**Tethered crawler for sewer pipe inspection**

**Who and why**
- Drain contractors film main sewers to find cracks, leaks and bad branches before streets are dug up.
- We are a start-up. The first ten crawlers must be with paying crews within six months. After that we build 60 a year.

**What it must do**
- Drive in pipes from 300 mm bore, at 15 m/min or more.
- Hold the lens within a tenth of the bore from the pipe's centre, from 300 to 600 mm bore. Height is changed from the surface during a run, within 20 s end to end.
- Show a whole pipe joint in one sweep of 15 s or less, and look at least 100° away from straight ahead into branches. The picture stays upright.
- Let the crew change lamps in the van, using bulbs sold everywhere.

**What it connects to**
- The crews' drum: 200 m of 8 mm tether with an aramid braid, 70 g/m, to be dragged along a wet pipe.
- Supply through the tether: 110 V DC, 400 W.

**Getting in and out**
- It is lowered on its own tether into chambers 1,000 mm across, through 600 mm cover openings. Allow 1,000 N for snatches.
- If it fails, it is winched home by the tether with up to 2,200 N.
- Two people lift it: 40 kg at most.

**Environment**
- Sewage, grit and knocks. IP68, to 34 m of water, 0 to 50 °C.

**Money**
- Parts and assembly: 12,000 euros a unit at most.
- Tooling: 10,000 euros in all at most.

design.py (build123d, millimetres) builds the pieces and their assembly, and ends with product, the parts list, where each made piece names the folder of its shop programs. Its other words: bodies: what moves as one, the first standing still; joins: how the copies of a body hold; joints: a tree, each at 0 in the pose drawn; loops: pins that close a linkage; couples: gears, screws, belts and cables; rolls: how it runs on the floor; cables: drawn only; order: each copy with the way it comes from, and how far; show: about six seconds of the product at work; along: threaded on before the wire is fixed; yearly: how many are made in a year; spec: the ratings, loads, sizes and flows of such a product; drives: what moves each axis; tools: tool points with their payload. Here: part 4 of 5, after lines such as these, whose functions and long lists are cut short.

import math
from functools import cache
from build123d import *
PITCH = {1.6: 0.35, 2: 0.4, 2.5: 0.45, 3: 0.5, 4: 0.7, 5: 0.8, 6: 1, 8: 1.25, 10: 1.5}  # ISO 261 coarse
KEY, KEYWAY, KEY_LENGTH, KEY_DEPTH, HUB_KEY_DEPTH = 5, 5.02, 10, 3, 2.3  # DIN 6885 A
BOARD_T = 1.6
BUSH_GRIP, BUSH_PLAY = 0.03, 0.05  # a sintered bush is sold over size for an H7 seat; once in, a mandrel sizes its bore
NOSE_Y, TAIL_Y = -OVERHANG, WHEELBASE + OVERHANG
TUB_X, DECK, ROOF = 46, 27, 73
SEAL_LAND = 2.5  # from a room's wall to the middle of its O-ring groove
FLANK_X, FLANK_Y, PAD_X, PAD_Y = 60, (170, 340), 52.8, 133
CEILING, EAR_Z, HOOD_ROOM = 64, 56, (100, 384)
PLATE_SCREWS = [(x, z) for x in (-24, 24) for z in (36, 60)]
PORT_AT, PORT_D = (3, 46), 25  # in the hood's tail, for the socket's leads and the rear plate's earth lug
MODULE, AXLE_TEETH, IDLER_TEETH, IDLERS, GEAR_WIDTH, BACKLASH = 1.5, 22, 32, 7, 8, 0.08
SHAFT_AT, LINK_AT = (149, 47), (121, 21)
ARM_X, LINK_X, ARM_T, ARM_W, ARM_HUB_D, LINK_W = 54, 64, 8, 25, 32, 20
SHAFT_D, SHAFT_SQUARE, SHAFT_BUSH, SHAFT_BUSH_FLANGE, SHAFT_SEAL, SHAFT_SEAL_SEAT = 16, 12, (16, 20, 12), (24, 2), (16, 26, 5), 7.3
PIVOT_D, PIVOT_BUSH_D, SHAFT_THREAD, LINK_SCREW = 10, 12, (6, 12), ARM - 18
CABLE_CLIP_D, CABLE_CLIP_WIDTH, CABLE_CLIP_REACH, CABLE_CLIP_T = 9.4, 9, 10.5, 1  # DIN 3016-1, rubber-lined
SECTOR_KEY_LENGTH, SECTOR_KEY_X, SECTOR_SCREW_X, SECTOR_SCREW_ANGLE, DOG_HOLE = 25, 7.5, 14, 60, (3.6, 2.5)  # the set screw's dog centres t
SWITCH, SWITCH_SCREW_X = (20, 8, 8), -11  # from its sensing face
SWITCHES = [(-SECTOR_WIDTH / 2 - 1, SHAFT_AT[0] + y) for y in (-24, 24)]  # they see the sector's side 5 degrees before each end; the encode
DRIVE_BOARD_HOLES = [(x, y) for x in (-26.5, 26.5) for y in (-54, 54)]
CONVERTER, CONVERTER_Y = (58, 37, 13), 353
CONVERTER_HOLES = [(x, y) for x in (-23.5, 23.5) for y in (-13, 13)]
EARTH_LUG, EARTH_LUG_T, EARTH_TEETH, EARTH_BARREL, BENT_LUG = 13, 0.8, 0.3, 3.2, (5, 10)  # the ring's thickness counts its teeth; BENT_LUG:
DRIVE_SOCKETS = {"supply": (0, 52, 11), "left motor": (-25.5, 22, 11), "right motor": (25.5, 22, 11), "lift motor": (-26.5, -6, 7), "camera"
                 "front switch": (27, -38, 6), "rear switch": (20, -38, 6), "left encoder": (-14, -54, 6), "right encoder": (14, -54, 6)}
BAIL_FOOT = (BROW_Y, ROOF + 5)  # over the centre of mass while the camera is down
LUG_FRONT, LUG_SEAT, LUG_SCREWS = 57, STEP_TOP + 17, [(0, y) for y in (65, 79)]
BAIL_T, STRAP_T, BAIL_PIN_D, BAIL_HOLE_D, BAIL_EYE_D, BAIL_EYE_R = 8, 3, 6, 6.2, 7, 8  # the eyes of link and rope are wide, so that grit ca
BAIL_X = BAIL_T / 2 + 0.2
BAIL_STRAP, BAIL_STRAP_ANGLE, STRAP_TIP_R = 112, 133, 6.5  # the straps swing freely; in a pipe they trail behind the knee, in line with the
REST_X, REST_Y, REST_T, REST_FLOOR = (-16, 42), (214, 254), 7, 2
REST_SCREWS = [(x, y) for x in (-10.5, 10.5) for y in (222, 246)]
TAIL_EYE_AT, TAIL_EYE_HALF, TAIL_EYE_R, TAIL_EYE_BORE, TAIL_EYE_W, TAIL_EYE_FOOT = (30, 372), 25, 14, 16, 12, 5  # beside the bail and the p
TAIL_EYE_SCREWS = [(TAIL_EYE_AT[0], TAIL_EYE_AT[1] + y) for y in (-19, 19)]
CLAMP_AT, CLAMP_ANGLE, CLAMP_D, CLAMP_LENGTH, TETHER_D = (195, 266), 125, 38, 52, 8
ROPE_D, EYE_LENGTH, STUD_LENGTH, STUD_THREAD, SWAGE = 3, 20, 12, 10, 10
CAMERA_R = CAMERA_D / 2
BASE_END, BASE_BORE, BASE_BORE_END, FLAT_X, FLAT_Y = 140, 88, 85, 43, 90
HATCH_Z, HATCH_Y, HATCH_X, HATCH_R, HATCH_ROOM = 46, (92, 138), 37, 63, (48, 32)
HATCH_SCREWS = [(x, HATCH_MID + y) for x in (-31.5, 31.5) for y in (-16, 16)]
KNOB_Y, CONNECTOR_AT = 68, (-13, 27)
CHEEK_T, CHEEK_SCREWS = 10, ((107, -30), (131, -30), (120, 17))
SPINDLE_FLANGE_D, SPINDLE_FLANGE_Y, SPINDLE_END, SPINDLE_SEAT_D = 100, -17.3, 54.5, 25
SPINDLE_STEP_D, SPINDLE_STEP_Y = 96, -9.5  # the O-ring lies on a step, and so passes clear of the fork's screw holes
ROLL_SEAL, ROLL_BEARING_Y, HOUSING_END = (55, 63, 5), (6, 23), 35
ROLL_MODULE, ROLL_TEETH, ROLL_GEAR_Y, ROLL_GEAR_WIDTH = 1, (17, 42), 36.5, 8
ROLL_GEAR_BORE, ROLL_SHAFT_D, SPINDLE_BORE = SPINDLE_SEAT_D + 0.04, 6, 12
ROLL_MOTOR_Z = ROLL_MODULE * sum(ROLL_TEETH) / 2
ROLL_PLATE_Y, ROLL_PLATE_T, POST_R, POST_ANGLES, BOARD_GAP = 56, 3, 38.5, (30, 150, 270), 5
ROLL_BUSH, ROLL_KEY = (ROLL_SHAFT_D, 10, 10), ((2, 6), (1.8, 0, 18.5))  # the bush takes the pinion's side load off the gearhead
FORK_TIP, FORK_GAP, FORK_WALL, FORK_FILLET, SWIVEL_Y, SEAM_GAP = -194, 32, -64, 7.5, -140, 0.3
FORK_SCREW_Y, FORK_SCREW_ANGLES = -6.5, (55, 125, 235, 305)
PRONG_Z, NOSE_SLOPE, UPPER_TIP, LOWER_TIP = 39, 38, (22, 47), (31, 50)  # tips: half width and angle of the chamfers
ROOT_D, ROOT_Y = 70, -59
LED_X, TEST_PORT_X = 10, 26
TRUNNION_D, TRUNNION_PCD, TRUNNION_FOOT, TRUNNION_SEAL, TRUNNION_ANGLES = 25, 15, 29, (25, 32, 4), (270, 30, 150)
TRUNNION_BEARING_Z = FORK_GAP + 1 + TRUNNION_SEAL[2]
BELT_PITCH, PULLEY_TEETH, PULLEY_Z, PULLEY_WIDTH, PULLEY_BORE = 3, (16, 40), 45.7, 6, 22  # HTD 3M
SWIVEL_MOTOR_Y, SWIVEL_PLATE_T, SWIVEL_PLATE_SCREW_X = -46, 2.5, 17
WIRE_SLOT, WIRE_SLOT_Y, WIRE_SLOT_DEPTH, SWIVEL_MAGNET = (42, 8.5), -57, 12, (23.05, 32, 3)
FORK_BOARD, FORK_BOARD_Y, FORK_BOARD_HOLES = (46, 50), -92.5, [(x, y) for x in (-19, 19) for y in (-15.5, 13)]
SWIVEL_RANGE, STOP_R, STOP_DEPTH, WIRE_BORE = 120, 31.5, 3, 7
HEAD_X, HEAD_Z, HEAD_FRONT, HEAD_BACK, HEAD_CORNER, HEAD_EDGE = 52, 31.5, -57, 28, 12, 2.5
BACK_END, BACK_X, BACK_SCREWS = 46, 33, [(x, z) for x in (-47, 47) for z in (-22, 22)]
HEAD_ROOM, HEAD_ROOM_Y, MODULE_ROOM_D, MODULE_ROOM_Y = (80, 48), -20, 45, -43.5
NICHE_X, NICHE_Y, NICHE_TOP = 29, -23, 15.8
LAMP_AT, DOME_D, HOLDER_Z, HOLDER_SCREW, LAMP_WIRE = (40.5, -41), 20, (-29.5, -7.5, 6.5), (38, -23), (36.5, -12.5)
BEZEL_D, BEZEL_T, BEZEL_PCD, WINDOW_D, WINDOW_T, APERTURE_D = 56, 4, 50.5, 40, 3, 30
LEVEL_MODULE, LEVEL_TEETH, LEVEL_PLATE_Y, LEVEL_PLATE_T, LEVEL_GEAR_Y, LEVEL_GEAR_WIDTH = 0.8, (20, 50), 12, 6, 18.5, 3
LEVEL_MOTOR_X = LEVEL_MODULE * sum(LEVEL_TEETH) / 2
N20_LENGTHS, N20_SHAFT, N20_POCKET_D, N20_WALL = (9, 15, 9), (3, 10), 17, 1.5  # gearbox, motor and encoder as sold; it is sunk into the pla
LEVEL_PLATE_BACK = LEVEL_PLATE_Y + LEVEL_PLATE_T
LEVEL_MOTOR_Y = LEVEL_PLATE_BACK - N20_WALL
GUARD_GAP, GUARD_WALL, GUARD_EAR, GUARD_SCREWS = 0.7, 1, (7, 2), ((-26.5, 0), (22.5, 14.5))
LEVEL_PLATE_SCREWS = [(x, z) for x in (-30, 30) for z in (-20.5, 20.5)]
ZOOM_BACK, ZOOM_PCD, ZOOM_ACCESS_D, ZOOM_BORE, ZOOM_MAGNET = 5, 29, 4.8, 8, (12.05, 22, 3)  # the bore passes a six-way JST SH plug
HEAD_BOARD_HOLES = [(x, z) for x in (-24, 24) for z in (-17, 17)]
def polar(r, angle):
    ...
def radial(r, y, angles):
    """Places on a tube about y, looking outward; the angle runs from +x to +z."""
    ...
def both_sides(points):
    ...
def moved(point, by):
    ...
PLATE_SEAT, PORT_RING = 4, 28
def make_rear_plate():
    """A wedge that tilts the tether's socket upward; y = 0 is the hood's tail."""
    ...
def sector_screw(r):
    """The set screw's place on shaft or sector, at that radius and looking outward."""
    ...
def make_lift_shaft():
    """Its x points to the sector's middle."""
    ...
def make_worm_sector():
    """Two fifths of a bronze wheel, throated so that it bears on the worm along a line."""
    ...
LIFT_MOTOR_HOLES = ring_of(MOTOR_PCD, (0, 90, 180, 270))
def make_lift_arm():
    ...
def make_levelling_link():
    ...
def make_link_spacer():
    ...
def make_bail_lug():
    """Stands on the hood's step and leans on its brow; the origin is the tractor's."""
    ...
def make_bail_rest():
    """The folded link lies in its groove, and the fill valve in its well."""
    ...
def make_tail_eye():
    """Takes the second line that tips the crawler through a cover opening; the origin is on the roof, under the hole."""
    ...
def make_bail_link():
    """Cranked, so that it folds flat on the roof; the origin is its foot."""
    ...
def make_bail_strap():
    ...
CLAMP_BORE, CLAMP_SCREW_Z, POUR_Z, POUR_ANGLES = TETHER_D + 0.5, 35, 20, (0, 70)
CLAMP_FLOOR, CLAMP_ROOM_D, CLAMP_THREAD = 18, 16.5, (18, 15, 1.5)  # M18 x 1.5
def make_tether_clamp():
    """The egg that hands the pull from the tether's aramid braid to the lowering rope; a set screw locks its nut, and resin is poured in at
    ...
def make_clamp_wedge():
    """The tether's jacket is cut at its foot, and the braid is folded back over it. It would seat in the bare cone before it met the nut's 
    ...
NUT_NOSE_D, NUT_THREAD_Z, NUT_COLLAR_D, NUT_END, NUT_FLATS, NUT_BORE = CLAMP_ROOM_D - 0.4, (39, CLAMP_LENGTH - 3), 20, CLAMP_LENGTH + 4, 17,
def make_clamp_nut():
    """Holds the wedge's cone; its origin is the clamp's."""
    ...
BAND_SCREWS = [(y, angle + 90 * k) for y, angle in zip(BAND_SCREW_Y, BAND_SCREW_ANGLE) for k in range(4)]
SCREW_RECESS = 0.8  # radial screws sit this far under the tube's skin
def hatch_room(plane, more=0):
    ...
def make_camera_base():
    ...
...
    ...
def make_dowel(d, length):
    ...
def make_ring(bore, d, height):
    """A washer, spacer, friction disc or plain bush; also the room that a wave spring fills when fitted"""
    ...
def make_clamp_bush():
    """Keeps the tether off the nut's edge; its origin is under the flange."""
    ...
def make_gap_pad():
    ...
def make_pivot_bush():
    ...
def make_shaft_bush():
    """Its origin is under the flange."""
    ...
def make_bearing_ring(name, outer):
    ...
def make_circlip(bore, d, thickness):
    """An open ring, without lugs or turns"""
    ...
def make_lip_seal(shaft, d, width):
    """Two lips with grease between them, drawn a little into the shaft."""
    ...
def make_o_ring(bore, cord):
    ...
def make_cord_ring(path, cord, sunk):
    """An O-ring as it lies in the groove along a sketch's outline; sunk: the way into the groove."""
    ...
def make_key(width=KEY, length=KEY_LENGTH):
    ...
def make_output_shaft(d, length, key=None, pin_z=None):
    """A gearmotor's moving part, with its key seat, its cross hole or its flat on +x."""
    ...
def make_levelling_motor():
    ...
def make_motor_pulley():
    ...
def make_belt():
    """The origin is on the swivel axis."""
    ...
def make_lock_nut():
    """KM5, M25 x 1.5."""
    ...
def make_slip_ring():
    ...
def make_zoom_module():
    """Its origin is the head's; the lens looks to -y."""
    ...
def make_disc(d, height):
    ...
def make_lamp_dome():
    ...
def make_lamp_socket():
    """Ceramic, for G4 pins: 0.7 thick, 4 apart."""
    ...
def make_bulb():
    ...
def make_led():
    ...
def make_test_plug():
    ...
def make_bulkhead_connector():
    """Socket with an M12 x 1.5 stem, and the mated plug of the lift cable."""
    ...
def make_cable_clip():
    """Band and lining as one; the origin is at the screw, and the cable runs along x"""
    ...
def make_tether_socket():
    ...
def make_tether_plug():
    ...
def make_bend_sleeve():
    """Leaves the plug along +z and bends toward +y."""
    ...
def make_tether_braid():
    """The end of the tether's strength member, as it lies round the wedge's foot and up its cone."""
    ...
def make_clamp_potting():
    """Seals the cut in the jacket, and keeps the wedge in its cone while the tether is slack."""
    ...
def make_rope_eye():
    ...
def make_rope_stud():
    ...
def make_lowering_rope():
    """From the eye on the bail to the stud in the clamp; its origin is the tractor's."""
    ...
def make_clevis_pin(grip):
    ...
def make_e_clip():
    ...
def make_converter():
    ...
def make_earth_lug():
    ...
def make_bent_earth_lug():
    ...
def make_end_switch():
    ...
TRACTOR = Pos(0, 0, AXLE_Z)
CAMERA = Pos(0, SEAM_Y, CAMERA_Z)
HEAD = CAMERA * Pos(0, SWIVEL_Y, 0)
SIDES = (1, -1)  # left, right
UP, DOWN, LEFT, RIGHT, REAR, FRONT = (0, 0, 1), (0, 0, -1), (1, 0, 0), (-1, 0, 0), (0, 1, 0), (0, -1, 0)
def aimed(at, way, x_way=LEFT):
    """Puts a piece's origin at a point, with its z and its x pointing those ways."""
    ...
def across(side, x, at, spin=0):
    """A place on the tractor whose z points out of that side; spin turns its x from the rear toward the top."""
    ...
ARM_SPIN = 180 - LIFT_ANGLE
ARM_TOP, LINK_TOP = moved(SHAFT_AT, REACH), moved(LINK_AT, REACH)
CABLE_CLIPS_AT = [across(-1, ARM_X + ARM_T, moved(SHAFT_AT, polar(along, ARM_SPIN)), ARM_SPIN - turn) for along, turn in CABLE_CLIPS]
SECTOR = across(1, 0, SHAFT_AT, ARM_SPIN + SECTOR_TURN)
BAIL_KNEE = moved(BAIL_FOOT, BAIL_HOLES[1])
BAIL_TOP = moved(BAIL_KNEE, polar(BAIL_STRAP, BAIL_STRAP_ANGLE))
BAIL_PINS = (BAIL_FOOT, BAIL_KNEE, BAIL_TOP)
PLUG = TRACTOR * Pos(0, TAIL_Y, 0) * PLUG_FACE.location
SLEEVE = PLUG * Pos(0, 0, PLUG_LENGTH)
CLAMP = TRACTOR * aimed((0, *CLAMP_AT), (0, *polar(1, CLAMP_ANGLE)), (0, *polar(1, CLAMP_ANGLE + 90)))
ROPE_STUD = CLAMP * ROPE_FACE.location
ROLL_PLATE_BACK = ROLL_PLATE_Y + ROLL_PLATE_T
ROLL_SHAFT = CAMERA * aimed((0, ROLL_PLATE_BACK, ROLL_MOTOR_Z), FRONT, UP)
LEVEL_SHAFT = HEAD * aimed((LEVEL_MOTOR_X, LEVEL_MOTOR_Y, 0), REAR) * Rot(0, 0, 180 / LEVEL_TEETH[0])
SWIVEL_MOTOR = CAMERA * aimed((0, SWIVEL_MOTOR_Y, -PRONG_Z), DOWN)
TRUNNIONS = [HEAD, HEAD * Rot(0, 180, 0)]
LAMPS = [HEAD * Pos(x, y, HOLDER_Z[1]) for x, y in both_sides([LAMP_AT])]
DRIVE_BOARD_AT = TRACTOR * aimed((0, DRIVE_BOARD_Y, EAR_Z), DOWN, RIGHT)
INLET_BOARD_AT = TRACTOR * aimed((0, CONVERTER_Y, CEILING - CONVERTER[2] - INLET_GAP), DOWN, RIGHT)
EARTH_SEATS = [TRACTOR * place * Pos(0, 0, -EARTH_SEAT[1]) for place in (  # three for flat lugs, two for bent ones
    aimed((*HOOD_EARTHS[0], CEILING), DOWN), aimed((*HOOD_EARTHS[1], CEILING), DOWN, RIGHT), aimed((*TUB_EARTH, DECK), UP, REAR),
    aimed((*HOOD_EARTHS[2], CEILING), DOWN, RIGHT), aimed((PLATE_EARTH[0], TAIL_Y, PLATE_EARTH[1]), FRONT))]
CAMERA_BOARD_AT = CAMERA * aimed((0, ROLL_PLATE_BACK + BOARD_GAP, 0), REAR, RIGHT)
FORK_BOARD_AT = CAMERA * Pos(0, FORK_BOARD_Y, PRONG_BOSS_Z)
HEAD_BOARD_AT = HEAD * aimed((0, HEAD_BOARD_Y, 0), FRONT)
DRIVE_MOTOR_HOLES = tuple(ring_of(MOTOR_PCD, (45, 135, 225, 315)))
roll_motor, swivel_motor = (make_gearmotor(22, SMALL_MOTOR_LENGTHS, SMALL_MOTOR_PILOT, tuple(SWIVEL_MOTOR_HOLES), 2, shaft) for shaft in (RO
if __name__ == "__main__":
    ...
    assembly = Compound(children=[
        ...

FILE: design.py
        CAMERA * aimed((CONNECTOR_AT[0], BASE_END, CONNECTOR_AT[1]), REAR) * make_bulkhead_connector(),  # Lift cable connector-1
        DRIVE_BOARD_AT * make_drive_board(),  # Drive board-1

        DRIVE_BOARD_AT * Pos(0, DRIVE_SOCKETS["left motor"][1]) * make_gap_pad(),  # Thermal pad-1
        *[DRIVE_BOARD_AT * Pos(x, y, BOARD_T) * make_cap_screw(3, 8) for x, y in DRIVE_BOARD_HOLES],  # Drive board screw
        TRACTOR * aimed((0, CONVERTER_Y, CEILING), DOWN) * make_converter(),  # Converter-1
        INLET_BOARD_AT * make_inlet_board(),  # Inlet board-1
        *[INLET_BOARD_AT * Pos(x, y, BOARD_T) * make_cap_screw(3, 25) for x, y in CONVERTER_HOLES],  # Converter screw
        *[TRACTOR * aimed((x, y, CEILING), DOWN) * make_end_switch() for x, y in SWITCHES],  # End switch
        *[TRACTOR * aimed((x + SWITCH_SCREW_X, y, CEILING - SWITCH[2]), DOWN) * make_button_screw(3, 12) for x, y in SWITCHES],  # End switch screw
        *[place * make_earth_lug() for place in EARTH_SEATS[:3]],  # Earth lug
        *[place * make_bent_earth_lug() for place in EARTH_SEATS[3:]],  # Bent earth lug
        *[place * Pos(0, 0, EARTH_LUG_T) * make_cap_screw(3, 6) for place in EARTH_SEATS],  # Earth screw
        TRACTOR * Pos(0, TAIL_Y, 0) * make_rear_plate(),  # Rear plate-1
        TRACTOR * aimed((PORT_AT[0], TAIL_Y + 0.4, PORT_AT[1]), REAR) * make_o_ring(PORT_RING, 1.5),  # Rear plate seal-1
        *[TRACTOR * aimed((x, TAIL_Y + PLATE_SEAT, z), REAR) * make_cap_screw(4, 12) for x, z in PLATE_SCREWS],  # Rear plate screw
        PLUG * make_tether_socket(),  # Tether socket-1
        PLUG * make_tether_plug(),  # Tether plug-1
        SLEEVE * Rot(0, 0, 180) * make_bend_sleeve(),  # Bend sleeve-1
        CLAMP * make_tether_clamp(),  # Tether clamp-1
        CLAMP * make_clamp_potting(),  # Clamp potting-1
        CLAMP * make_tether_braid(),  # Tether braid-1
        CLAMP * make_clamp_wedge(),  # Clamp wedge-1
        CLAMP * make_clamp_nut(),  # Clamp nut-1
        CLAMP * Pos(0, 0, NUT_END) * make_clamp_bush(),  # Clamp bush-1
        CLAMP * aimed((NUT_NOSE_D / 2 + 10, 0, CLAMP_SCREW_Z), LEFT, UP) * make_set_screw(3, 10),  # Clamp set screw-1
        ROPE_STUD * make_rope_stud(),  # Rope stud-1
        TRACTOR * make_bail_lug(),  # Bail lug-1
        *[TRACTOR * Pos(x, y, LUG_SEAT) * make_cap_screw(4, 25) for x, y in LUG_SCREWS],  # Bail lug screw
        TRACTOR * Pos(0, 0, ROOF) * make_bail_rest(),  # Bail rest-1
        *[TRACTOR * Pos(x, y, ROOF + REST_T) * make_sunk_screw(4, 12) for x, y in REST_SCREWS],  # Bail rest screw
        TRACTOR * Pos(*TAIL_EYE_AT, ROOF) * make_tail_eye(),  # Tail eye-1
        *[TRACTOR * Pos(x, y, ROOF + TAIL_EYE_FOOT) * make_cap_screw(4, 10) for x, y in TAIL_EYE_SCREWS],  # Tail eye screw
        across(1, -BAIL_T / 2, BAIL_FOOT) * make_bail_link(),  # Bail link-1
        *[across(s, BAIL_X, BAIL_KNEE, BAIL_STRAP_ANGLE) * make_bail_strap() for s in SIDES],  # Bail strap
        across(1, 0, BAIL_TOP, BAIL_STRAP_ANGLE) * make_rope_eye(),  # Rope eye-1
        TRACTOR * make_lowering_rope(),  # Lowering rope-1
        *[across(-1, BAIL_X + STRAP_T, at) * make_clevis_pin(14.5) for at in BAIL_PINS],  # Bail pin
        *[across(1, BAIL_X + STRAP_T + 0.12, at, BAIL_STRAP_ANGLE + 90) * make_e_clip() for at in BAIL_PINS],  # Bail clip
        SECTOR * make_lift_shaft(),  # Lift shaft-1
        SECTOR * make_worm_sector(),  # Worm sector-1
        SECTOR * Pos(SHAFT_D / 2 - KEY_DEPTH, 0, SECTOR_KEY_X) * make_key(KEY, SECTOR_KEY_LENGTH),  # Sector key-1
        SECTOR * sector_screw(SHAFT_D / 2 - DOG_HOLE[1] + 8) * make_dog_screw(),  # Sector set screw-1
        *[across(s, PAD_X - SHAFT_SEAL_SEAT, SHAFT_AT) * make_shaft_bush() for s in SIDES],  # Lift shaft bush
        *[across(s, PAD_X - SHAFT_SEAL_SEAT + SHAFT_BUSH_FLANGE[1], SHAFT_AT) * make_lip_seal(*SHAFT_SEAL) for s in SIDES],  # Lift shaft seal
        *[across(s, PAD_X + 0.1, SHAFT_AT) * make_ring(16.1, 30, 1) for s in SIDES],  # Lift thrust washer
        *[across(s, ARM_X, SHAFT_AT, ARM_SPIN) * make_lift_arm() for s in SIDES],  # Lift arm
        *[across(s, ARM_X + ARM_T, SHAFT_AT) * make_ring(6.4, 18, 1.6) for s in SIDES],  # Arm washer
        *[across(s, ARM_X + ARM_T + 1.6, SHAFT_AT) * make_button_screw(6, 12) for s in SIDES],  # Arm screw, thread lock
        *[place * make_cable_clip() for place in CABLE_CLIPS_AT],  # Cable clip
        *[place * Pos(0, 0, CABLE_CLIP_T) * make_cap_screw(4, 8) for place in CABLE_CLIPS_AT],  # Cable clip screw
        *[across(s, LINK_X, LINK_AT, ARM_SPIN) * make_levelling_link() for s in SIDES],  # Levelling link
        *[across(s, LINK_X + ARM_T, moved(LINK_AT, polar(LINK_SCREW, ARM_SPIN))) * make_cap_screw(5, 8) for s in SIDES],  # Link screw
        *[across(s, x - 1, at) * make_pivot_bush() for x, at in ((ARM_X, ARM_TOP), (LINK_X, LINK_AT), (LINK_X, LINK_TOP)) for s in SIDES],  # Pivot bush
        *[across(s, x - 1, at) * make_shoulder_screw(10, 10) for x, at in ((ARM_X, ARM_TOP), (LINK_X, LINK_AT)) for s in SIDES],  # Pivot screw
        *[across(s, FLAT_X, LINK_TOP) * make_shoulder_screw(30, 13) for s in SIDES],  # Long pivot screw
        *[across(s, FLAT_X + CHEEK_T, LINK_TOP) * make_link_spacer() for s in SIDES],  # Link spacer
        CAMERA * make_camera_base(),  # Camera base-1
        *[CAMERA * aimed((x, 0, 0), LEFT, REAR) * make_cheek() for x in (FLAT_X, -FLAT_X - CHEEK_T)],  # Cheek
        *[CAMERA * aimed((s * (FLAT_X + CHEEK_T), y, z), (s, 0, 0), UP) * make_sunk_screw(5, 20) for s in SIDES for y, z in CHEEK_SCREWS],  # Cheek screw
        CAMERA * make_hatch(),  # Hatch-1
        CAMERA * make_cord_ring(hatch_room(Plane.XY.offset(HATCH_Z), SEAL_LAND), 1.5, DOWN),  # Hatch seal-1
        *[CAMERA * Pos(x, y, HATCH_SEAT) * make_cap_screw(3, 10) for x, y in HATCH_SCREWS],  # Hatch screw
        CAMERA * make_neck_band(),  # Neck band-1
        *[CAMERA * radial(CAMERA_R - SCREW_RECESS, y, [angle])[0] * make_sunk_screw(3, 10) for y, angle in BAND_SCREWS],  # Band screw
        CAMERA * make_roll_housing(),  # Roll housing-1
        CAMERA * aimed((0, HOUSING_RING_Y, 0), REAR) * make_o_ring(BASE_BORE - 3.5, 2),  # Roll housing seal-1
        CAMERA * aimed((0, ROLL_BEARING_Y[0] - ROLL_SEAL[2], 0), REAR) * make_lip_seal(*ROLL_SEAL),  # Roll seal-1
        *[CAMERA * aimed((0, y, 0), REAR) * make_bearing_ring("6810", False) for y in ROLL_BEARING_Y],  # Roll bearing inner ring
        *[CAMERA * aimed((0, y, 0), REAR) * make_bearing_ring("6810", True) for y in ROLL_BEARING_Y],  # Roll bearing outer ring
        CAMERA * aimed((0, 0, 0), REAR) * make_bearing_spacer(),  # Bearing spacer-1
        CAMERA * aimed((0, 0, 0), REAR) * make_inner_bearing_spacer(),  # Inner bearing spacer-1
        CAMERA * aimed((0, ROLL_CLIP_Y + 0.05, 0), REAR) * make_circlip(59, 68, ROLL_CLIP_T),  # Roll housing circlip-1
        CAMERA * aimed((0, ROLL_CLIP_Y + 0.05, 0), REAR) * make_circlip(47, 54.5, 2),  # Spindle circlip-1
        CAMERA * make_roll_spindle(),  # Roll spindle-1
        CAMERA * aimed((0, SPINDLE_RING_Y, 0), REAR) * make_o_ring(SPINDLE_STEP_D - 3.5, 2),  # Spindle seal-1
        *[CAMERA * aimed((0, y, 0), REAR) * make_ring(25.1, 38, 1) for y in (ROLL_GEAR_Y - 1, ROLL_GEAR_Y + ROLL_GEAR_WIDTH)],  # Roll friction disc
        CAMERA * aimed((0, ROLL_GEAR_Y, 0), REAR, UP) * make_roll_gear(),  # Roll gear-1
        CAMERA * aimed((0, SPINDLE_THREAD_Y - 1.2, 0), REAR) * make_ring(25.2, 36, 1.2),  # Roll clutch spring-1
        CAMERA * aimed((0, SPINDLE_THREAD_Y, 0), REAR) * make_lock_nut(),  # Roll clutch nut-1
        CAMERA * aimed((0, ROLL_GEAR_Y, ROLL_MOTOR_Z), REAR, UP) * make_roll_pinion(),  # Roll pinion-1
        ROLL_SHAFT * Pos(*ROLL_KEY[1]) * make_key(*ROLL_KEY[0]),  # Roll key-1
        CAMERA * aimed((0, ROLL_PLATE_Y, 0), FRONT) * make_roll_motor_plate(),  # Roll motor plate-1
        CAMERA * aimed((0, ROLL_PLATE_Y - ROLL_BOSS, ROLL_MOTOR_Z), REAR) * make_ring(ROLL_BUSH[0] + BUSH_PLAY, ROLL_BUSH[1] + BUSH_GRIP, ROLL_BUSH[2]),  # Roll pinion bush-1
        CAMERA * aimed((0, ROLL_PLATE_BACK, ROLL_MOTOR_Z), FRONT, RIGHT) * roll_motor,  # Roll motor-1
        ROLL_SHAFT * make_output_shaft(ROLL_SHAFT_D, ROLL_PLATE_BACK - ROLL_GEAR_Y, ROLL_KEY),  # Roll motor shaft-1
        *[CAMERA * aimed((x, ROLL_PLATE_Y - ROLL_BOSS + ROLL_SCREW_SEAT, z), FRONT) * make_cap_screw(2, 16) for x, z in ROLL_MOTOR_HOLES],  # Roll motor screw
        CAMERA * aimed((0, ROLL_PLATE_BACK, 0), REAR, RIGHT) * make_slip_ring(),  # Slip ring-1
        CAMERA * aimed((0, SPINDLE_END - 5.5, 0), REAR) * make_disc(8, ROLL_PLATE_BACK + 13.3 - SPINDLE_END),  # Slip ring rotor-1
        CAMERA * aimed((0, SPINDLE_END - 5.5, 0), REAR) * make_ring(7.8, 12.2, 5),  # Slip ring coupling-1
        *[CAMERA * aimed((x, ROLL_PLATE_BACK + 2, z), REAR) * make_cap_screw(2.5, 5) for x, z in SLIP_RING_HOLES],  # Slip ring screw
        CAMERA_BOARD_AT * make_camera_board(),  # Camera board-1
        *[CAMERA_BOARD_AT * Pos(x, y, BOARD_T) * make_cap_screw(3, 40) for x, y in POSTS],  # Post screw
        CAMERA * make_fork(),  # Fork-1
        *[CAMERA * place * make_sunk_screw(3, 12) for place in radial(CAMERA_R - SCREW_RECESS, FORK_SCREW_Y, FORK_SCREW_ANGLES)],  # Fork screw
        FORK_BOARD_AT * make_fork_board(),  # Fork board-1
        *[FORK_BOARD_AT * Pos(x, y, BOARD_T) * make_cap_screw(2.5, 6) for x, y in FORK_BOARD_HOLES],  # Fork board screw
        CAMERA * make_upper_prong_cover(),  # Upper prong cover-1
        CAMERA * make_lower_prong_cover(),  # Lower prong cover-1
        CAMERA * make_cord_ring(cover_room(True, PRONG_Z, COVER_LAND), 1.5, UP),  # Upper prong seal-1
        CAMERA * make_cord_ring(cover_room(False, -PRONG_Z, COVER_LAND), 1.5, DOWN),  # Lower prong seal-1
        *[CAMERA * Pos(x, y, COVER_SEAT) * make_cap_screw(3, 8) for x, y in UPPER_SCREWS],  # Upper prong screw
        *[CAMERA * aimed((x, y, -COVER_SEAT - 2), DOWN) * make_cap_screw(3, 10) for x, y in LOWER_SCREWS],  # Lower prong screw
        CAMERA * FACET.location * make_port_cap(),  # Port cap-1
        CAMERA * FACET.location * Pos(0, 0, -CAP_HEAD_T - 0.4) * make_o_ring(17, 1.5),  # Port cap seal-1
        CAMERA * aimed((LED_X, ROOT_Y + 1, 0), FRONT) * make_led(),  # Pressure lamp-1
        CAMERA * aimed((TEST_PORT_X, FORK_WALL, 0), FRONT) * make_test_plug(),  # Test plug-1
        HEAD * Pos(0, -STOP_R, -PRONG_Z) * make_dowel(4, 10),  # Swivel stop pin-1
        *[place * Pos(0, 0, FORK_GAP + 1) * make_lip_seal(*TRUNNION_SEAL) for place in TRUNNIONS],  # Trunnion seal
        *[place * Pos(0, 0, TRUNNION_BEARING_Z) * make_bearing_ring("6805", False) for place in TRUNNIONS],  # Trunnion bearing inner ring
        *[place * Pos(0, 0, TRUNNION_BEARING_Z) * make_bearing_ring("6805", True) for place in TRUNNIONS],  # Trunnion bearing outer ring
        *[place * Pos(0, 0, TRUNNION_FOOT - 0.4) * make_o_ring(20, 1.5) for place in TRUNNIONS],  # Trunnion O-ring
        TRUNNIONS[0] * make_upper_trunnion(),  # Upper trunnion-1
        TRUNNIONS[0] * Pos(0, 0, MAGNET_Z) * make_ring(*SWIVEL_MAGNET),  # Swivel magnet-1
        TRUNNIONS[0] * Pos(0, 0, TRUNNION_FOOT) * make_ring(6, WIRE_BORE + 0.1, 19),  # Trunnion liner-1
        TRUNNIONS[1] * make_lower_trunnion(),  # Lower trunnion-1
        *[TRUNNIONS[0] * Pos(x, y, TRUNNION_SEAT) * make_cap_screw(3, 16) for x, y in TRUNNION_HOLES],  # Upper trunnion screw
        *[TRUNNIONS[1] * Pos(x, y, CLUTCH_END + CLUTCH_CAP_T) * make_sunk_screw(3, 30) for x, y in TRUNNION_HOLES],  # Lower trunnion screw
        TRUNNIONS[1] * Pos(0, 0, PULLEY_Z - 0.5) * make_ring(PULLEY_BORE + 0.1, 28.6, 0.5),  # Swivel friction disc-1
        TRUNNIONS[1] * Pos(0, 0, PULLEY_Z) * make_swivel_pulley(),  # Swivel pulley-1
        TRUNNIONS[1] * Pos(0, 0, PULLEY_Z + PULLEY_WIDTH) * make_ring(PULLEY_BORE + 0.2, 28.6, CLUTCH_SPRING),  # Swivel clutch spring-1
        TRUNNIONS[1] * Pos(0, 0, CLUTCH_END + CLUTCH_CAP_T) * make_clutch_cap(),  # Clutch cap-1
        TRUNNIONS[1] * Pos(0, 0, PULLEY_Z) * make_belt(),  # Swivel belt-1
        SWIVEL_MOTOR * swivel_motor,  # Swivel motor-1
        SWIVEL_MOTOR * make_output_shaft(4, 14),  # Swivel motor shaft-1
        SWIVEL_MOTOR * make_swivel_motor_plate(),  # Swivel motor plate-1
        *[SWIVEL_MOTOR * Pos(x, y, SWIVEL_PLATE_T) * make_sunk_screw(2, 6) for x, y in SWIVEL_MOTOR_HOLES],  # Swivel motor screw
        *[SWIVEL_MOTOR * Pos(s * SWIVEL_PLATE_SCREW_X, 0, SWIVEL_PLATE_T) * make_cap_screw(3, 8) for s in SIDES],  # Swivel plate screw
        SWIVEL_MOTOR * Pos(0, 0, PULLEY_Z - 0.3 - PRONG_Z) * make_motor_pulley(),  # Motor pulley-1
        HEAD * make_head_shell(),  # Head shell-1
        HEAD * make_head_back(),  # Head back-1
        HEAD * make_cord_ring(head_room(HEAD_BACK, COVER_LAND), 1.5, FRONT),  # Head back seal-1
        *[HEAD * aimed((x, HEAD_BACK + 2, z), REAR) * make_cap_screw(3, 8) for x, z in BACK_SCREWS],  # Head back screw, thread lock
        HEAD * aimed((0, WINDOW_SEAT + 0.4, 0), FRONT) * make_o_ring(34, 1.5),  # Window seal-1
        HEAD * aimed((0, HEAD_FRONT + BEZEL_T + WINDOW_T, 0), FRONT) * make_disc(WINDOW_D, WINDOW_T),  # Lens window-1
        HEAD * aimed((0, HEAD_FRONT + BEZEL_T, 0), FRONT) * make_bezel(),  # Bezel-1
        *[HEAD * aimed((x, HEAD_FRONT, z), FRONT) * make_sunk_screw(2, 8) for x, z in BEZEL_HOLES],  # Bezel screw
        HEAD * make_left_lamp_holder(),  # Left lamp holder-1
        HEAD * make_right_lamp_holder(),  # Right lamp holder-1
        *[HEAD * aimed((x, NICHE_Y - HOLDER_SEAT, z), FRONT) * make_cap_screw(3, 30) for x, z in both_sides([HOLDER_SCREW])],  # Lamp holder screw
        *[HEAD * aimed((x, NICHE_Y - 0.4, z), FRONT) * make_o_ring(5, 1.5) for x, z in both_sides([LAMP_WIRE])],  # Lamp holder seal
        *[place * make_lamp_cup() for place in LAMPS],  # Lamp cup
        *[place * make_lamp_socket() for place in LAMPS],  # Lamp socket
        *[place * Pos(0, 0, SOCKET_Z[1]) * make_bulb() for place in LAMPS],  # Halogen bulb
        *[place * Pos(0, 0, sum(CUP_GROOVE) / 2) * make_o_ring(13.3, 1.5) for place in LAMPS],  # Dome seal
        *[place * make_lamp_dome() for place in LAMPS],  # Lamp dome
        HEAD * aimed((0, MODULE_ROOM_Y, 0), FRONT) * make_ring(26, APERTURE_D, 6),  # Lens guide bush-1
        HEAD * make_zoom_module(),  # Zoom module-1
        HEAD * aimed((0, 0, 0), REAR) * make_zoom_hub(),  # Zoom hub-1
        HEAD * aimed((0, ZOOM_BACK + 0.5, 0), REAR) * make_ring(7, ZOOM_BORE + 0.1, 19),  # Hub liner-1
        *[HEAD * aimed((x, ZOOM_FLANGE, z), REAR) * make_sunk_screw(2, 8) for x, z in ZOOM_SCREWS],  # Zoom hub screw
        HEAD * aimed((0, LEVEL_PLATE_Y, 0), REAR) * make_bearing_ring("6801", False),  # Zoom bearing inner ring-1
        HEAD * aimed((0, LEVEL_PLATE_Y, 0), REAR) * make_bearing_ring("6801", True),  # Zoom bearing outer ring-1
        HEAD * make_levelling_plate(),  # Levelling plate-1
        *[HEAD * aimed((x, LEVEL_PLATE_BACK, z), REAR) * make_cap_screw(3, 12) for x, z in LEVEL_PLATE_SCREWS],  # Levelling plate screw
        HEAD * aimed((0, LEVEL_GEAR_Y, 0), REAR) * make_levelling_gear(),  # Levelling gear-1
        HEAD * aimed((0, ZOOM_MAGNET_Y, 0), REAR) * make_ring(*ZOOM_MAGNET),  # Zoom magnet-1
        LEVEL_SHAFT * Pos(0, 0, LEVEL_GEAR_Y - LEVEL_MOTOR_Y) * make_levelling_pinion(),  # Levelling pinion-1
        LEVEL_SHAFT * aimed((LEVEL_PINION_HUB_D / 2, 0, LEVEL_GEAR_Y - LEVEL_MOTOR_Y + LEVEL_SCREW_Z), LEFT, UP) * make_set_screw(2, 3),  # Pinion set screw-1
        HEAD * aimed((LEVEL_MOTOR_X, LEVEL_MOTOR_Y, 0), REAR) * make_levelling_motor(),  # Levelling motor-1
        LEVEL_SHAFT * make_output_shaft(*N20_SHAFT),  # Levelling motor shaft-1
        *[HEAD * aimed((x, LEVEL_PLATE_BACK, z), REAR) * make_sunk_screw(1.6, 3) for x, z in LEVEL_MOTOR_HOLES],  # Levelling motor screw
        HEAD * aimed((0, LEVEL_PLATE_BACK, 0), REAR) * make_gear_guard(),  # Gear guard-1
        *[HEAD * aimed((x, LEVEL_PLATE_BACK + GUARD_EAR[1], z), REAR) * make_cap_screw(2.5, 6) for x, z in GUARD_SCREWS],  # Gear guard screw
        HEAD_BOARD_AT * make_head_board(),  # Head board-1
        *[HEAD_BOARD_AT * Pos(x, y, BOARD_T) * make_cap_screw(2.5, 6) for x, y in HEAD_BOARD_HOLES],  # Head board screw
    ])


# ================================================================ the product
def of(name, *numbers):
    return [f"{name}-{n}" for n in numbers or (1,)]


def run(name, count, first=1):
    return of(name, *range(first, first + count))


def ones(*names):
    return [f"{name}-1" for name in names]


def rings(bearing, n=1):
    return [f"{bearing} inner ring-{n}", f"{bearing} outer ring-{n}"]


def point(place, *at):
    return [round(v, 3) for v in (place * Pos(*at or (0, 0, 0))).position]


def way_of(place, way=UP):
    return [round(b - a, 4) for a, b in zip(point(place), point(place, *way))]


def made(name, material, finish, **more):
    return {name: {"folder": name.lower().replace(" ", "_"), "material": material, "finish": finish, **more}}


def bought(names, what, material=None, finish=None, **more):
    given = {"bought": what, **({"material": material} if material else {}), **({"finish": finish} if finish else {}), **more}
    return {name: given for name in ([names] if isinstance(names, str) else names)}


def screws(what, *names):
    return bought(names, what, STAINLESS, "stainless steel")


def thread(male, d, pitch, start, end):
    return {"male": male, "d": d, "pitch": pitch, "from": list(start), "to": list(end)}


def stem(d, pitch, length):
    return [thread(True, d, pitch, (0, 0, 0), (0, 0, -length))]


def clamp_thread(male, start, end):
    return thread(male, CLAMP_THREAD[0], CLAMP_THREAD[2], (0, 0, start), (0, 0, end))


def gearmotor(name, what, grams, holes, size, depth):
    threads = [thread(False, size, PITCH[size], (x, y, 0), (x, y, -depth)) for x, y in holes]
    return {**bought(name, what, "steel C45", "black paint", grams=grams, threads=threads), **bought(name + " shaft", what, "steel C45", "steel", grams=max(0.5, grams // 40))}


def bearing(name, what):
    return bought((name + " inner ring", name + " outer ring"), what, "bearing steel 100Cr6", "steel")


def seal(names, what):
    return bought(names, what, "rubber NBR", "black rubber")


def hinge(name, base, body, at, axis, **more):
    return {"name": name, "type": "hinge", "on": base, "moves": body, "at": at, "axis": list(axis), **more}


def put(copies, way, travel=40, **more):
    return {"put": [copies] if isinstance(copies, str) else copies, "from": list(way), "travel": travel, **more}


def lead(copies, *moves):
    return {"put": [copies] if isinstance(copies, str) else copies, "path": [list(move) for move in moves]}


def group(name, first, *steps):
    return {"group": name, "steps": [{"put": [first]}, *steps]}

ALUMINIUM, STAINLESS, BRASS, GEAR_STEEL = "aluminium 6061-T6", "stainless steel 304", "brass C360", "case-hardening steel 16MnCr5"
PALE, SILVER, GREY, SLATE, BLACK = (f"{colour} anodised aluminium" for colour in ("#c5cccb", "#a3adae", "#7d8688", "#3c4042", "#17191c"))
SIDE_NAMES = ("left", "right")
WHEELS = [f"{side} {end} wheel" for side in SIDE_NAMES for end in ("front", "rear")]
IDLER_NAMES = [f"{side} idler {k + 1}" for side in SIDE_NAMES for k in range(IDLERS)]
ACETAL = "acetal (POM)"
SHAFT_STEEL = "stainless steel 420"  # bar sold quenched and tempered, 600 MPa at yield; every seal's track is induction-hardened and ground

# Every screw and threaded fitting but the earth screws is set with medium thread lock; the stems of valves and connectors seal on their own rings.
# Brass meets aluminium only on its hard anodising, and the joint's face outside the O-ring is laid in insulating jointing compound.
PIECES = {
    **made("Tub", BRASS, "#5c6062 nickel"), **made("Hood", ALUMINIUM, GREY), **made("Left side cover", ALUMINIUM, SLATE), **made("Right side cover", ALUMINIUM, SLATE),
    **made("Top fitting", STAINLESS, "stainless steel"), **made("Rear plate", ALUMINIUM, BLACK), **made("Motor bracket", ALUMINIUM, "aluminium"),
    **made("Axle", SHAFT_STEEL, "stainless steel"), **made("Axle gear", GEAR_STEEL, "steel"), **made("Idler gear", GEAR_STEEL, "steel"),
    **made("Hub", BRASS, "brass"), **made("Rim", ALUMINIUM, BLACK), **made("Tyre", "rubber NBR", "black rubber"),
    **made("Lift shaft", SHAFT_STEEL, "stainless steel"), **made("Worm", GEAR_STEEL, "steel"),
    **made("Worm housing", ALUMINIUM, "aluminium"), **made("Lift motor plate", ALUMINIUM, "aluminium"),
    **made("Lift arm", STAINLESS, "blackened steel"), **made("Levelling link", STAINLESS, "blackened steel"), **made("Link spacer", "stainless steel 303", "stainless steel"),
    **made("Bail lug", STAINLESS, "blackened steel"), **made("Bail rest", ALUMINIUM, BLACK), **made("Tail eye", STAINLESS, "stainless steel"), **made("Bail link", STAINLESS, "stainless steel"), **made("Bail strap", STAINLESS, "stainless steel"),
    **made("Tether clamp", ALUMINIUM, SILVER, threads=[clamp_thread(False, CLAMP_LENGTH - CLAMP_THREAD[1], CLAMP_LENGTH)]), **made("Clamp nut", STAINLESS, "blackened steel", threads=[clamp_thread(True, *NUT_THREAD_Z)]),
    **made("Camera base", ALUMINIUM, PALE), **made("Hatch", ALUMINIUM, PALE), **made("Cheek", ALUMINIUM, PALE), **made("Neck band", STAINLESS, "stainless steel"),
    **made("Roll housing", ALUMINIUM, PALE), **made("Bearing spacer", ALUMINIUM, "aluminium"), **made("Inner bearing spacer", ALUMINIUM, "aluminium"),
    **made("Roll spindle", SHAFT_STEEL, "stainless steel", threads=[thread(True, SPINDLE_SEAT_D, 1.5, (0, SPINDLE_THREAD_Y - 1.5, 0), (0, SPINDLE_END, 0))]),
    **made("Roll gear", BRASS, "brass"), **made("Roll pinion", "alloy steel 42CrMo4", "steel"), **made("Roll motor plate", ALUMINIUM, "aluminium"),
    **made("Fork", ALUMINIUM, PALE, threads=[thread(False, 16, 1.5, *(point(FACET.location, 0, 0, -z) for z in (CAP_HEAD_T, PORT_DEPTH)))]), **made("Upper prong cover", ALUMINIUM, PALE), **made("Lower prong cover", ALUMINIUM, PALE),
    **made("Port cap", ACETAL, "black plastic", threads=[thread(True, 16, 1.5, (0, 0, -CAP_HEAD_T - CAP_RELIEF), (0, 0, -CAP_LENGTH))]),
    **made("Upper trunnion", SHAFT_STEEL, "stainless steel"), **made("Lower trunnion", SHAFT_STEEL, "stainless steel"), **made("Clutch cap", STAINLESS, "stainless steel"),
    **made("Swivel pulley", BRASS, "brass"), **made("Swivel motor plate", ALUMINIUM, "aluminium"),
    **made("Head shell", ALUMINIUM, SILVER), **made("Head back", ALUMINIUM, SILVER), **made("Bezel", ALUMINIUM, BLACK),
    **made("Left lamp holder", BRASS, "#7a7150 brass"), **made("Right lamp holder", BRASS, "#7a7150 brass"), **made("Lamp cup", BRASS, "brass"),
    **made("Levelling plate", ALUMINIUM, "aluminium"), **made("Zoom hub", ALUMINIUM, "aluminium"), **made("Levelling gear", BRASS, "brass"), **made("Levelling pinion", BRASS, "brass"),
    **made("Inlet board", "FR4", "green plastic"), **made("Drive board", "FR4", "green plastic"), **made("Camera board", "FR4", "green plastic"), **made("Fork board", "FR4", "green plastic"), **made("Head board", "FR4", "green plastic"),
    **made("Clamp wedge", "stainless steel 316", "stainless steel"), **made("Gear guard", "PA12", "white plastic"), **made("Worm sector", "phosphor bronze", "bronze"),
    **gearmotor("Drive motor", "DC motor 24 V 60 W 7000 rpm, 32 mm, with planetary gearbox 81:1 and encoder, suppressed", 520, DRIVE_MOTOR_HOLES, 3, 7.5),
    **gearmotor("Lift motor", "DC motor 24 V 20 W 4000 rpm, 32 mm, with planetary gearbox 86:1 and encoder, suppressed", 320, LIFT_MOTOR_HOLES, 3, 7.5),
    **gearmotor("Roll motor", "DC motor 24 V 5 W 5000 rpm, 22 mm, with planetary gearbox 370:1 and encoder, suppressed", 120, SWIVEL_MOTOR_HOLES, 2, 5),
    **gearmotor("Swivel motor", "DC motor 12 V 3 W 5000 rpm, 22 mm, with planetary gearbox 370:1 and encoder, suppressed", 110, SWIVEL_MOTOR_HOLES, 2, 5),
    **gearmotor("Levelling motor", "DC motor N20 12 V 0.5 W 12000 rpm, with spur gearbox 380:1 and encoder, 33 long, shaft 3 x 10, suppressed", 12, ((0, -4.5), (0, 4.5)), 1.6, 3),
    **bearing("Inner axle bearing", "BEARING 6900"), **bearing("Outer axle bearing", "BEARING 6002"),
    **bearing("Front worm bearing", "angular-contact ball bearing 7001 A, 12 x 28 x 8, 30 degrees, C0 2.9 kN"),
    **bearing("Rear worm bearing", "double-row angular-contact ball bearing 3000-2RS, 10 x 26 x 12, 25 degrees, C0 3.2 kN"),
    **bearing("Roll bearing", "ball bearing 6810-2RS, 50 x 65 x 7"), **bearing("Trunnion bearing", "BEARING 6805"), **bearing("Zoom bearing", "BEARING 6801"),
    **bought("Bevel pinion", "bevel gear, module 1.5, 15 teeth, hardened, bore 8 with keyway", GEAR_STEEL, "steel"),
    **bought("Bevel gear", "bevel gear, module 1.5, 30 teeth, hardened, bore 14 with keyway", GEAR_STEEL, "steel"),
    **bought("Sector key", "parallel key DIN 6885 A 5 x 5 x 25", "steel C45", "steel"), **bought("Roll key", "parallel key DIN 6885 A 2 x 2 x 6", "steel C45", "steel"),
    **bought("Worm spring", "disc spring DIN 2093 A 28, 2.15 high, 650 N at 2.05", "spring steel", "blackened steel"), **bought("Pinion shim", "shim ring DIN 988 8 x 14 x 1", "spring steel", "steel"),
    **bought("Worm shim", "shim ring DIN 988 20 x 28, picked from 0.5 to 1.5 thick", "spring steel", "steel"),
    **bought(("Gear key", "Bevel key"), "parallel key DIN 6885 A 5 x 5 x 10", "steel C45", "steel"), **bought("Pinion key", "parallel key DIN 6885 A 2 x 2 x 14", "steel C45", "steel"),
    **bought("Axle circlip", "circlip DIN 472 32 x 1.2", "spring steel", "blackened steel", flexible=True),
    **bought("Roll housing circlip", "select-fit circlip without lugs, for bore 65, groove DIN 472, picked from 2.15 to 2.65 thick in steps of 0.05", "spring steel", "blackened steel", flexible=True),
    **bought("Spindle circlip", "spiral circlip without lugs, for shaft 50, groove DIN 471", "spring steel", "blackened steel", flexible=True),
    **bought("Idler pin", "ISO2338 8x20"), **bought(("Side cover dowel", "Hood dowel"), "ISO2338 4x12"), **bought("Swivel stop pin", "ISO2338 4x10", STAINLESS),
    **bought("Ledge dowel", "ISO2338 6x12"), **bought("Worm pin", "slotted spring pin ISO 8752 3 x 12", "spring steel", "blackened steel"),
    **bought("Pinion bush", "sintered bronze bush 8 x 12 x 6", "sintered bronze", "bronze"), **bought("Roll pinion bush", "sintered bronze bush 6 x 10 x 10", "sintered bronze", "bronze"),
    **bought("Idler bush", "sintered bronze bush 8 x 12 x 9", "sintered bronze", "bronze"), **bought("Lift shaft bush", "flanged sintered bronze bush 16 x 20 x 12", "sintered bronze", "bronze"),
    **bought("Lift thrust washer", "polymer thrust washer 16 x 30 x 1", ACETAL, "dark grey plastic"), **bought("Pivot bush", "flanged polymer bush 10 x 12 x 10", ACETAL, "dark grey plastic"),
    **bought("Trunnion liner", "cable bush, slit silicone sleeve 6 x 7 x 19", "silicone", "white rubber"), **bought("Hub liner", "cable bush, slit silicone sleeve 7 x 8 x 19", "silicone", "white rubber"),
    **bought("Swivel magnet", "ring magnet 32 x 23 x 3, magnetised across", "neodymium", "nickel", grams=9), **bought("Zoom magnet", "ring magnet 22 x 12 x 3, magnetised across", "neodymium", "nickel", grams=5),
    **bought("Lens guide bush", "PTFE bush 26 x 30 x 6", "PTFE", "black plastic"),
    **seal("Axle seal", "twin-lip shaft seal 15 x 26 x 6, NBR, 5 bar"), **seal("Lift shaft seal", "twin-lip shaft seal 16 x 26 x 5, NBR, 5 bar"),
    **seal("Roll seal", "twin-lip shaft seal 55 x 63 x 5, NBR with PTFE lips, 5 bar"), **seal("Trunnion seal", "twin-lip shaft seal 25 x 32 x 4, NBR, 5 bar"),
    **seal("Side cover seal", "O-ring 305 x 2, NBR"), **seal("Hood seal", "O-ring 278 x 2, NBR"), **seal("Hatch seal", "O-ring 50 x 1.5, NBR"), **seal("Head back seal", "O-ring 80 x 1.5, NBR"),
    **seal("Upper prong seal", "O-ring 102 x 1.5, NBR"), **seal("Lower prong seal", "O-ring 115 x 1.5, NBR"),
    **seal("Rear plate seal", "ORING 28x1.5"), **seal("Roll housing seal", "ORING 84.5x2"), **seal("Spindle seal", "ORING 92.5x2"), **seal("Port cap seal", "ORING 17x1.5"),
    **seal("Trunnion O-ring", "ORING 20x1.5"), **seal("Window seal", "ORING 34x1.5"),
    **bought("Lamp holder seal", "ORING 5x1.5", "rubber FKM", "black rubber"), **bought("Dome seal", "ORING 13.3x1.5", "rubber FKM", "black rubber"),
    **screws("ISO4762 M4x16", "Side cover screw", "Motor bracket screw", "Worm housing screw"), **screws("ISO4762 M4x45", "Hood screw"), **screws("ISO4762 M4x10", "Nose screw", "Tail eye screw"), **screws("ISO4762 M4x8", "Cable clip screw"),
    **screws("ISO4762 M4x12", "Rear plate screw"), **screws("ISO4762 M4x25", "Bail lug screw"), **screws("ISO4762 M5x8", "Link screw"), **screws("ISO4762 M5x16", "Rim screw"), **screws("ISO4762 M8x16", "Wheel screw, thread lock"),
    **screws("ISO4762 M3x8", "Drive board screw", "Upper prong screw", "Swivel plate screw", "Head back screw, thread lock"), **screws("ISO4762 M3x10", "Hatch screw", "Lower prong screw"),
    **screws("ISO4762 M3x12", "Lift plate screw", "Levelling plate screw"), **screws("ISO4762 M3x16", "Upper trunnion screw"), **screws("ISO4762 M3x25", "Converter screw"),
    **screws("ISO4762 M3x30", "Lamp holder screw"), **screws("ISO4762 M3x40", "Post screw"), **screws("ISO4762 M2.5x5", "Slip ring screw"), **screws("ISO4762 M2.5x6", "Fork board screw", "Head board screw", "Gear guard screw"),
    **screws("ISO4762 M3x6", "Earth screw"), **screws("ISO7380 M3x12", "End switch screw"), **screws("ISO7380 M6x12", "Arm screw, thread lock"),
    **screws("ISO10642 M3x12", "Drive motor screw", "Lift motor screw", "Fork screw"), **screws("ISO10642 M3x10", "Band screw"), **screws("ISO10642 M3x30", "Lower trunnion screw"),
    **screws("ISO10642 M4x10", "Top fitting screw"), **screws("ISO10642 M4x12", "Bail rest screw"), **screws("ISO10642 M5x20", "Cheek screw"),
    **screws("ISO4762 M2x16", "Roll motor screw"), **screws("ISO10642 M2x6", "Swivel motor screw"), **screws("ISO10642 M2x8", "Bezel screw", "Zoom hub screw"),
    **bought("Levelling motor screw", "countersunk screw M1.6 x 3", STAINLESS, "stainless steel", threads=[thread(True, 1.6, PITCH[1.6], (0, 0, -1), (0, 0, -3))]),
    **bought("Pinion set screw", "ISO4026 M2x3"), **screws("ISO4026 M3x10", "Clamp set screw"), **bought("Sector set screw", "set screw with dog point ISO 4028 M5 x 8", "steel C45", "blackened steel", threads=stem(5, 0.8, 5.5)),
    **bought("Pivot screw", "shoulder screw 10 x 10, M8 x 10, with locking patch", STAINLESS, "stainless steel", threads=stem(8, 1.25, 10)),
    **bought("Long pivot screw", "shoulder screw ISO 7379 10 x 30, M8, with locking patch", STAINLESS, "stainless steel", threads=stem(8, 1.25, 13)),
    **bought("Wheel washer", "large washer ISO 7093 M8", STAINLESS, "stainless steel"), **bought("Arm washer", "large washer ISO 7093 M6", STAINLESS, "stainless steel"),
    **bought("Roll friction disc", "friction disc 25 x 38 x 1", "phenolic laminate", "brown plastic"), **bought("Swivel friction disc", "friction disc 22 x 28.6 x 0.5", "phenolic laminate", "brown plastic"),
    **bought("Roll clutch spring", "wave spring washer 25 x 36, 1.8 high, 450 N at 1.2", "spring steel", "blackened steel"),
    **bought("Swivel clutch spring", "wave spring washer 22 x 28.6, 1.5 high, 270 N at 1", "spring steel", "blackened steel"),
    **bought("Roll clutch nut", "self-locking shaft nut KM5, M25 x 1.5", "steel C45", "steel", threads=[thread(False, 25, 1.5, (0, 0, 0), (0, 0, 7))]),
    **bought("Motor pulley", "timing pulley HTD 3M, 16 teeth, flanged, D bore 4", ALUMINIUM, "aluminium"), **bought("Swivel belt", "timing belt HTD 273-3M, 6 wide", "rubber CR", "black rubber"),
    **bought("Slip ring", "capsule slip ring, 12 ways of 2 A, gold contacts", "PC", "black plastic", grams=20),
    **bought("Slip ring rotor", "capsule slip ring, 12 ways of 2 A, gold contacts", "PC", "black plastic", grams=4), **seal("Slip ring coupling", "rubber sleeve 8 x 12 x 5, NBR"),
    **bought("Zoom module", "block camera 12 V 2 W, 10x optical zoom, with picture flip", "PC", "black plastic", grams=85, threads=[thread(False, 2, 0.4, (x, ZOOM_BACK, z), (x, ZOOM_BACK - 6, z)) for x, z in ZOOM_SCREWS]),
    **bought("Lens window", "sapphire window 40 x 3", "glass", "clear", grams=15), **bought("Lamp dome", "borosilicate lamp dome 20 x 23", "glass", "#ffe9b8 clear", grams=6),
    **bought("Halogen bulb", "halogen bulb G4 12 V 10 W, 9 x 31", "glass", "#fff3cf plastic", grams=2), **bought("Lamp socket", "ceramic lamp socket G4, 9.4 x 8, with side leads", "ceramic", "white plastic", grams=2),
    **bought("Pressure lamp", "LED 5", finish="red plastic"),
    **bought("Test plug", "sealing plug M8 x 1 with bonded seal", STAINLESS, "blackened steel", threads=stem(8, 1, 5)),
    **bought("Fill valve", "air fill valve M10 x 1 with seal and cap", ALUMINIUM, "aluminium", threads=stem(10, 1, 8)),
    **bought("Lift cable connector", "sealed bulkhead connector M12 x 1.5, 8 pins of 4 A, keyed, with its plug", STAINLESS, "blackened steel", grams=25, threads=stem(12, 1.5, 8)),
    **bought("Lift cable elbow connector", "sealed bulkhead connector M12 x 1.5, 8 pins of 4 A, keyed, with its adjustable elbow plug", STAINLESS, "blackened steel", grams=30, threads=stem(12, 1.5, 8)),
    **bought("Cable clip", "rubber-lined cable clamp DIN 3016-1, 6 x 9", STAINLESS, "black rubber", grams=3),
    **bought("Tether socket", "sealed bulkhead socket M16 x 1.5, 7 pins, 250 V 5 A, keyed, with a leading earth contact bonded to its shell", STAINLESS, "stainless steel", grams=50, threads=stem(16, 1.5, 10) + [thread(True, 20, 1.5, (0, 0, 4), (0, 0, 18))]),
    **bought("Tether plug", "tether plug, 7 pins, 250 V 5 A, with locking collar and aramid anchor for 2.2 kN", STAINLESS, "stainless steel", grams=220, threads=[thread(False, 20, 1.5, (0, 0, 4), (0, 0, 18.5))]),
    **bought("Bend sleeve", "bend relief sleeve for 8 mm cable", "TPU", "#39465a rubber"),
    **bought("Clamp bush", "flanged cable bush 8 x 10 x 6", "TPU", "black rubber"), **bought("Clamp potting", "two-part polyurethane potting resin for cable joints", "resin", "black plastic"),
    **bought("Tether braid", "aramid braid of the tether, its strength member", "aramid fabric", "#d8c25a fabric"),
    **bought("Rope stud", "swaged stud M5 for 3 mm wire rope", STAINLESS, "blackened steel", threads=stem(5, 0.8, STUD_THREAD)), **bought("Rope eye", "swaged eye for 3 mm wire rope", STAINLESS, "stainless steel"),
    **bought("Lowering rope", "wire rope 3 mm, 7 x 19", "stainless steel 316", "stainless steel"),
    **bought("Bail pin", "grooved clevis pin 6 x 14.5, aged to a yield of 1000 MPa", "stainless steel 17-4PH", "stainless steel"), **bought("Bail clip", "DIN6799 5", STAINLESS, flexible=True),
    **bought("Converter", "isolated DC/DC converter, quarter brick, 80 to 130 V in, 24 V 400 W out, with leads", ALUMINIUM, "black plastic", grams=85),
    **bought("Thermal pad", "thermal gap pad 40 x 20 x 8.5, 6 W/mK, very soft, tacky on one side", "silicone", "grey rubber"),
    **bought("Earth lug", "serrated ring terminal M3, tinned", BRASS, "tin"), **bought("Bent earth lug", "serrated ring terminal M3, bent 90 degrees, tinned", BRASS, "tin"),
    **bought("End switch", "inductive proximity switch 8 x 8 x 20, 24 V, NPN, 2 mm on all metals", "PBT-GF30", "#d98a1c plastic", grams=4),
}

BODIES = {
    "chassis": ["Tub-1"],
    **{wheel: [f"{name}-{n}" for name in ("Axle", "Inner axle bearing inner ring", "Outer axle bearing inner ring", "Gear key", "Axle gear", "Hub", "Rim", "Tyre", "Wheel washer", "Wheel screw, thread lock")]
       + run("Rim screw", 4, 4 * n - 3) + ([] if n % 2 else of("Bevel key", n // 2) + of("Bevel gear", n // 2)) for n, wheel in enumerate(WHEELS, 1)},
    **{name: of("Idler gear", n) + of("Idler bush", n) for n, name in enumerate(IDLER_NAMES, 1)},
    **{f"{side} motor": of("Drive motor shaft", n) + of("Pinion key", n) + of("Bevel pinion", n) for n, side in enumerate(SIDE_NAMES, 1)},
    "worm": ones("Worm", "Worm pin", "Lift motor shaft", "Front worm bearing inner ring", "Rear worm bearing inner ring"),
    "arms": ones("Lift shaft", "Worm sector", "Sector key", "Sector set screw") + [f"{name}-{n}" for name in ("Lift arm", "Arm washer", "Arm screw, thread lock", "Pivot bush", "Cable clip", "Cable clip screw") for n in (1, 2)],
    **{f"{side} link": of("Levelling link", n) + of("Link screw", n) + of("Pivot bush", n + 2, n + 4) for n, side in enumerate(SIDE_NAMES, 1)},
    "camera base": ones("Camera base", "Hatch", "Hatch seal", "Neck band", "Roll housing", "Roll housing seal", "Roll seal", "Bearing spacer", "Roll housing circlip", "Roll motor plate", "Roll pinion bush", "Roll motor", "Slip ring", "Camera board")
    + [f"{name}-{n}" for name in ("Cheek", "Pivot screw", "Long pivot screw", "Link spacer", "Roll bearing outer ring") for n in (1, 2)] + of("Fill valve", 2) + of("Lift cable connector")
    + run("Cheek screw", 6) + run("Hatch screw", 4) + run("Band screw", 8) + [copy for name in ("Roll motor screw", "Slip ring screw", "Post screw") for copy in run(name, 3)],
    "roll motor": ones("Roll motor shaft", "Roll pinion", "Roll key"),
    "fork": ones("Fork", "Roll spindle", "Spindle seal", "Spindle circlip", "Roll gear", "Roll clutch spring", "Roll clutch nut", "Slip ring rotor", "Slip ring coupling", "Upper prong cover", "Lower prong cover",
                 "Upper prong seal", "Lower prong seal", "Port cap", "Port cap seal", "Pressure lamp", "Test plug", "Swivel stop pin", "Swivel belt", "Swivel motor", "Swivel motor plate", "Inner bearing spacer", "Fork board")
    + [f"{name}-{n}" for name in ("Roll bearing inner ring", "Roll friction disc", "Trunnion seal", "Trunnion bearing outer ring", "Swivel plate screw") for n in (1, 2)]
    + run("Fork screw", 4) + run("Upper prong screw", 4) + run("Lower prong screw", 4) + run("Swivel motor screw", 3) + run("Fork board screw", 4),
    "swivel motor": ones("Swivel motor shaft", "Motor pulley"),
    "head": ones("Head shell", "Head back", "Head back seal", "Upper trunnion", "Lower trunnion", "Swivel friction disc", "Swivel pulley", "Swivel clutch spring", "Clutch cap", "Window seal", "Lens window", "Bezel",
                 "Left lamp holder", "Right lamp holder", "Trunnion liner", "Swivel magnet", "Lens guide bush", "Zoom bearing outer ring", "Levelling plate", "Levelling motor", "Gear guard", "Head board")
    + [f"{name}-{n}" for name in ("Trunnion bearing inner ring", "Trunnion O-ring", "Lamp holder screw", "Lamp holder seal", "Lamp cup", "Lamp socket", "Halogen bulb", "Dome seal", "Lamp dome", "Levelling motor screw", "Gear guard screw") for n in (1, 2)]
    + run("Upper trunnion screw", 3) + run("Lower trunnion screw", 3) + [copy for name in ("Head back screw, thread lock", "Bezel screw", "Levelling plate screw", "Head board screw") for copy in run(name, 4)],
    "zoom module": ones("Zoom module", "Zoom hub", "Hub liner", "Zoom bearing inner ring", "Levelling gear", "Zoom magnet") + run("Zoom hub screw", 2),
    "levelling motor": ones("Levelling motor shaft", "Levelling pinion", "Pinion set screw"),
    "bail link": of("Bail link"),
    "bail straps": run("Bail strap", 2) + of("Bail pin", 2, 3) + of("Bail clip", 2, 3),
    "tether clamp": ones("Rope eye", "Lowering rope", "Rope stud", "Tether clamp", "Clamp potting", "Tether braid", "Clamp wedge", "Clamp nut", "Clamp bush", "Clamp set screw"),
}


def pressed(*pairs):
    return [[a, b, "press"] for a, b in pairs]


# Bearings, lip seals, the pivot bushes, the motor pulley and the bend sleeve are drawn at nominal size; a k5 or M7 seat, or their size as sold, gives the grip
JOINS = [
    *pressed(*[(ring, "Tub-1") for ring in run("Inner axle bearing outer ring", 4)], *zip(run("Outer axle bearing inner ring", 4), run("Axle", 4))),
    *pressed(*[(f"Axle seal-{n}", f"{'Left' if n < 3 else 'Right'} side cover-1") for n in range(1, 5)]),
    *pressed(*[(pin, "Tub-1") for pin in run("Idler pin", 2 * IDLERS) + run("Side cover dowel", 4) + run("Hood dowel", 2) + run("Ledge dowel", 4)]),
    *pressed(*zip(run("Idler bush", 2 * IDLERS), run("Idler gear", 2 * IDLERS)), *[(bush, "Motor bracket-1") for bush in run("Pinion bush", 2)], ("Roll pinion bush-1", "Roll motor plate-1")),
    *[[gear, shaft, "glue"] for gear, shaft in zip(run("Bevel pinion", 2) + run("Bevel gear", 2) + of("Roll pinion"), run("Drive motor shaft", 2) + of("Axle", 2, 4) + of("Roll motor shaft"))],  # keyed, and set with retaining compound
    *[[f"Tyre-{n}", f"Rim-{n}", "overmould"] for n in range(1, 5)],
    *pressed(*[(f"{end} worm bearing inner ring-1", "Worm-1") for end in ("Front", "Rear")], ("Worm pin-1", "Lift motor shaft-1")),
    *pressed(*[(copy, "Hood-1") for copy in run("Lift shaft bush", 2) + run("Lift shaft seal", 2)]),
    *pressed(*zip(run("Pivot bush", 6), run("Lift arm", 2) + 2 * run("Levelling link", 2))),
    *pressed(("Bend sleeve-1", "Tether plug-1"), ("Clamp bush-1", "Clamp nut-1"), ("Roll seal-1", "Roll housing-1"), ("Slip ring coupling-1", "Roll spindle-1"), ("Slip ring coupling-1", "Slip ring rotor-1")),
    *pressed(*[(f"Roll bearing {ring} ring-{n}", seat) for n in (1, 2) for ring, seat in (("inner", "Roll spindle-1"), ("outer", "Roll housing-1"))]),
    *pressed(*[(copy, "Fork-1") for copy in run("Trunnion seal", 2) + run("Trunnion bearing outer ring", 2) + of("Swivel stop pin")]),
    *pressed(("Motor pulley-1", "Swivel motor shaft-1")),
    ["Thermal pad-1", "Hood-1", "glue"], ["Pressure lamp-1", "Fork-1", "glue"], ["Swivel magnet-1", "Upper trunnion-1", "glue"], ["Zoom magnet-1", "Zoom hub-1", "glue"], *[["Lowering rope-1", end, "crimp"] for end in ones("Rope eye", "Rope stud")],
    ["Clamp potting-1", "Tether clamp-1", "glue"],
    *[[f"{name}-{n}", f"{side.title()} lamp holder-1", how] for n, side in enumerate(SIDE_NAMES, 1) for name, how in (("Lamp cup", "solder"), ("Lamp socket", "glue"))],  # the glue is lamp cement
    *pressed(("Trunnion liner-1", "Upper trunnion-1"), ("Hub liner-1", "Zoom hub-1"), *zip(run("Halogen bulb", 2), run("Lamp socket", 2)), *zip(run("Lamp dome", 2), run("Dome seal", 2))),
    *pressed(("Lens guide bush-1", "Head shell-1"), ("Zoom bearing outer ring-1", "Levelling plate-1"), ("Zoom bearing inner ring-1", "Zoom hub-1"), ("Levelling gear-1", "Zoom hub-1")),
]
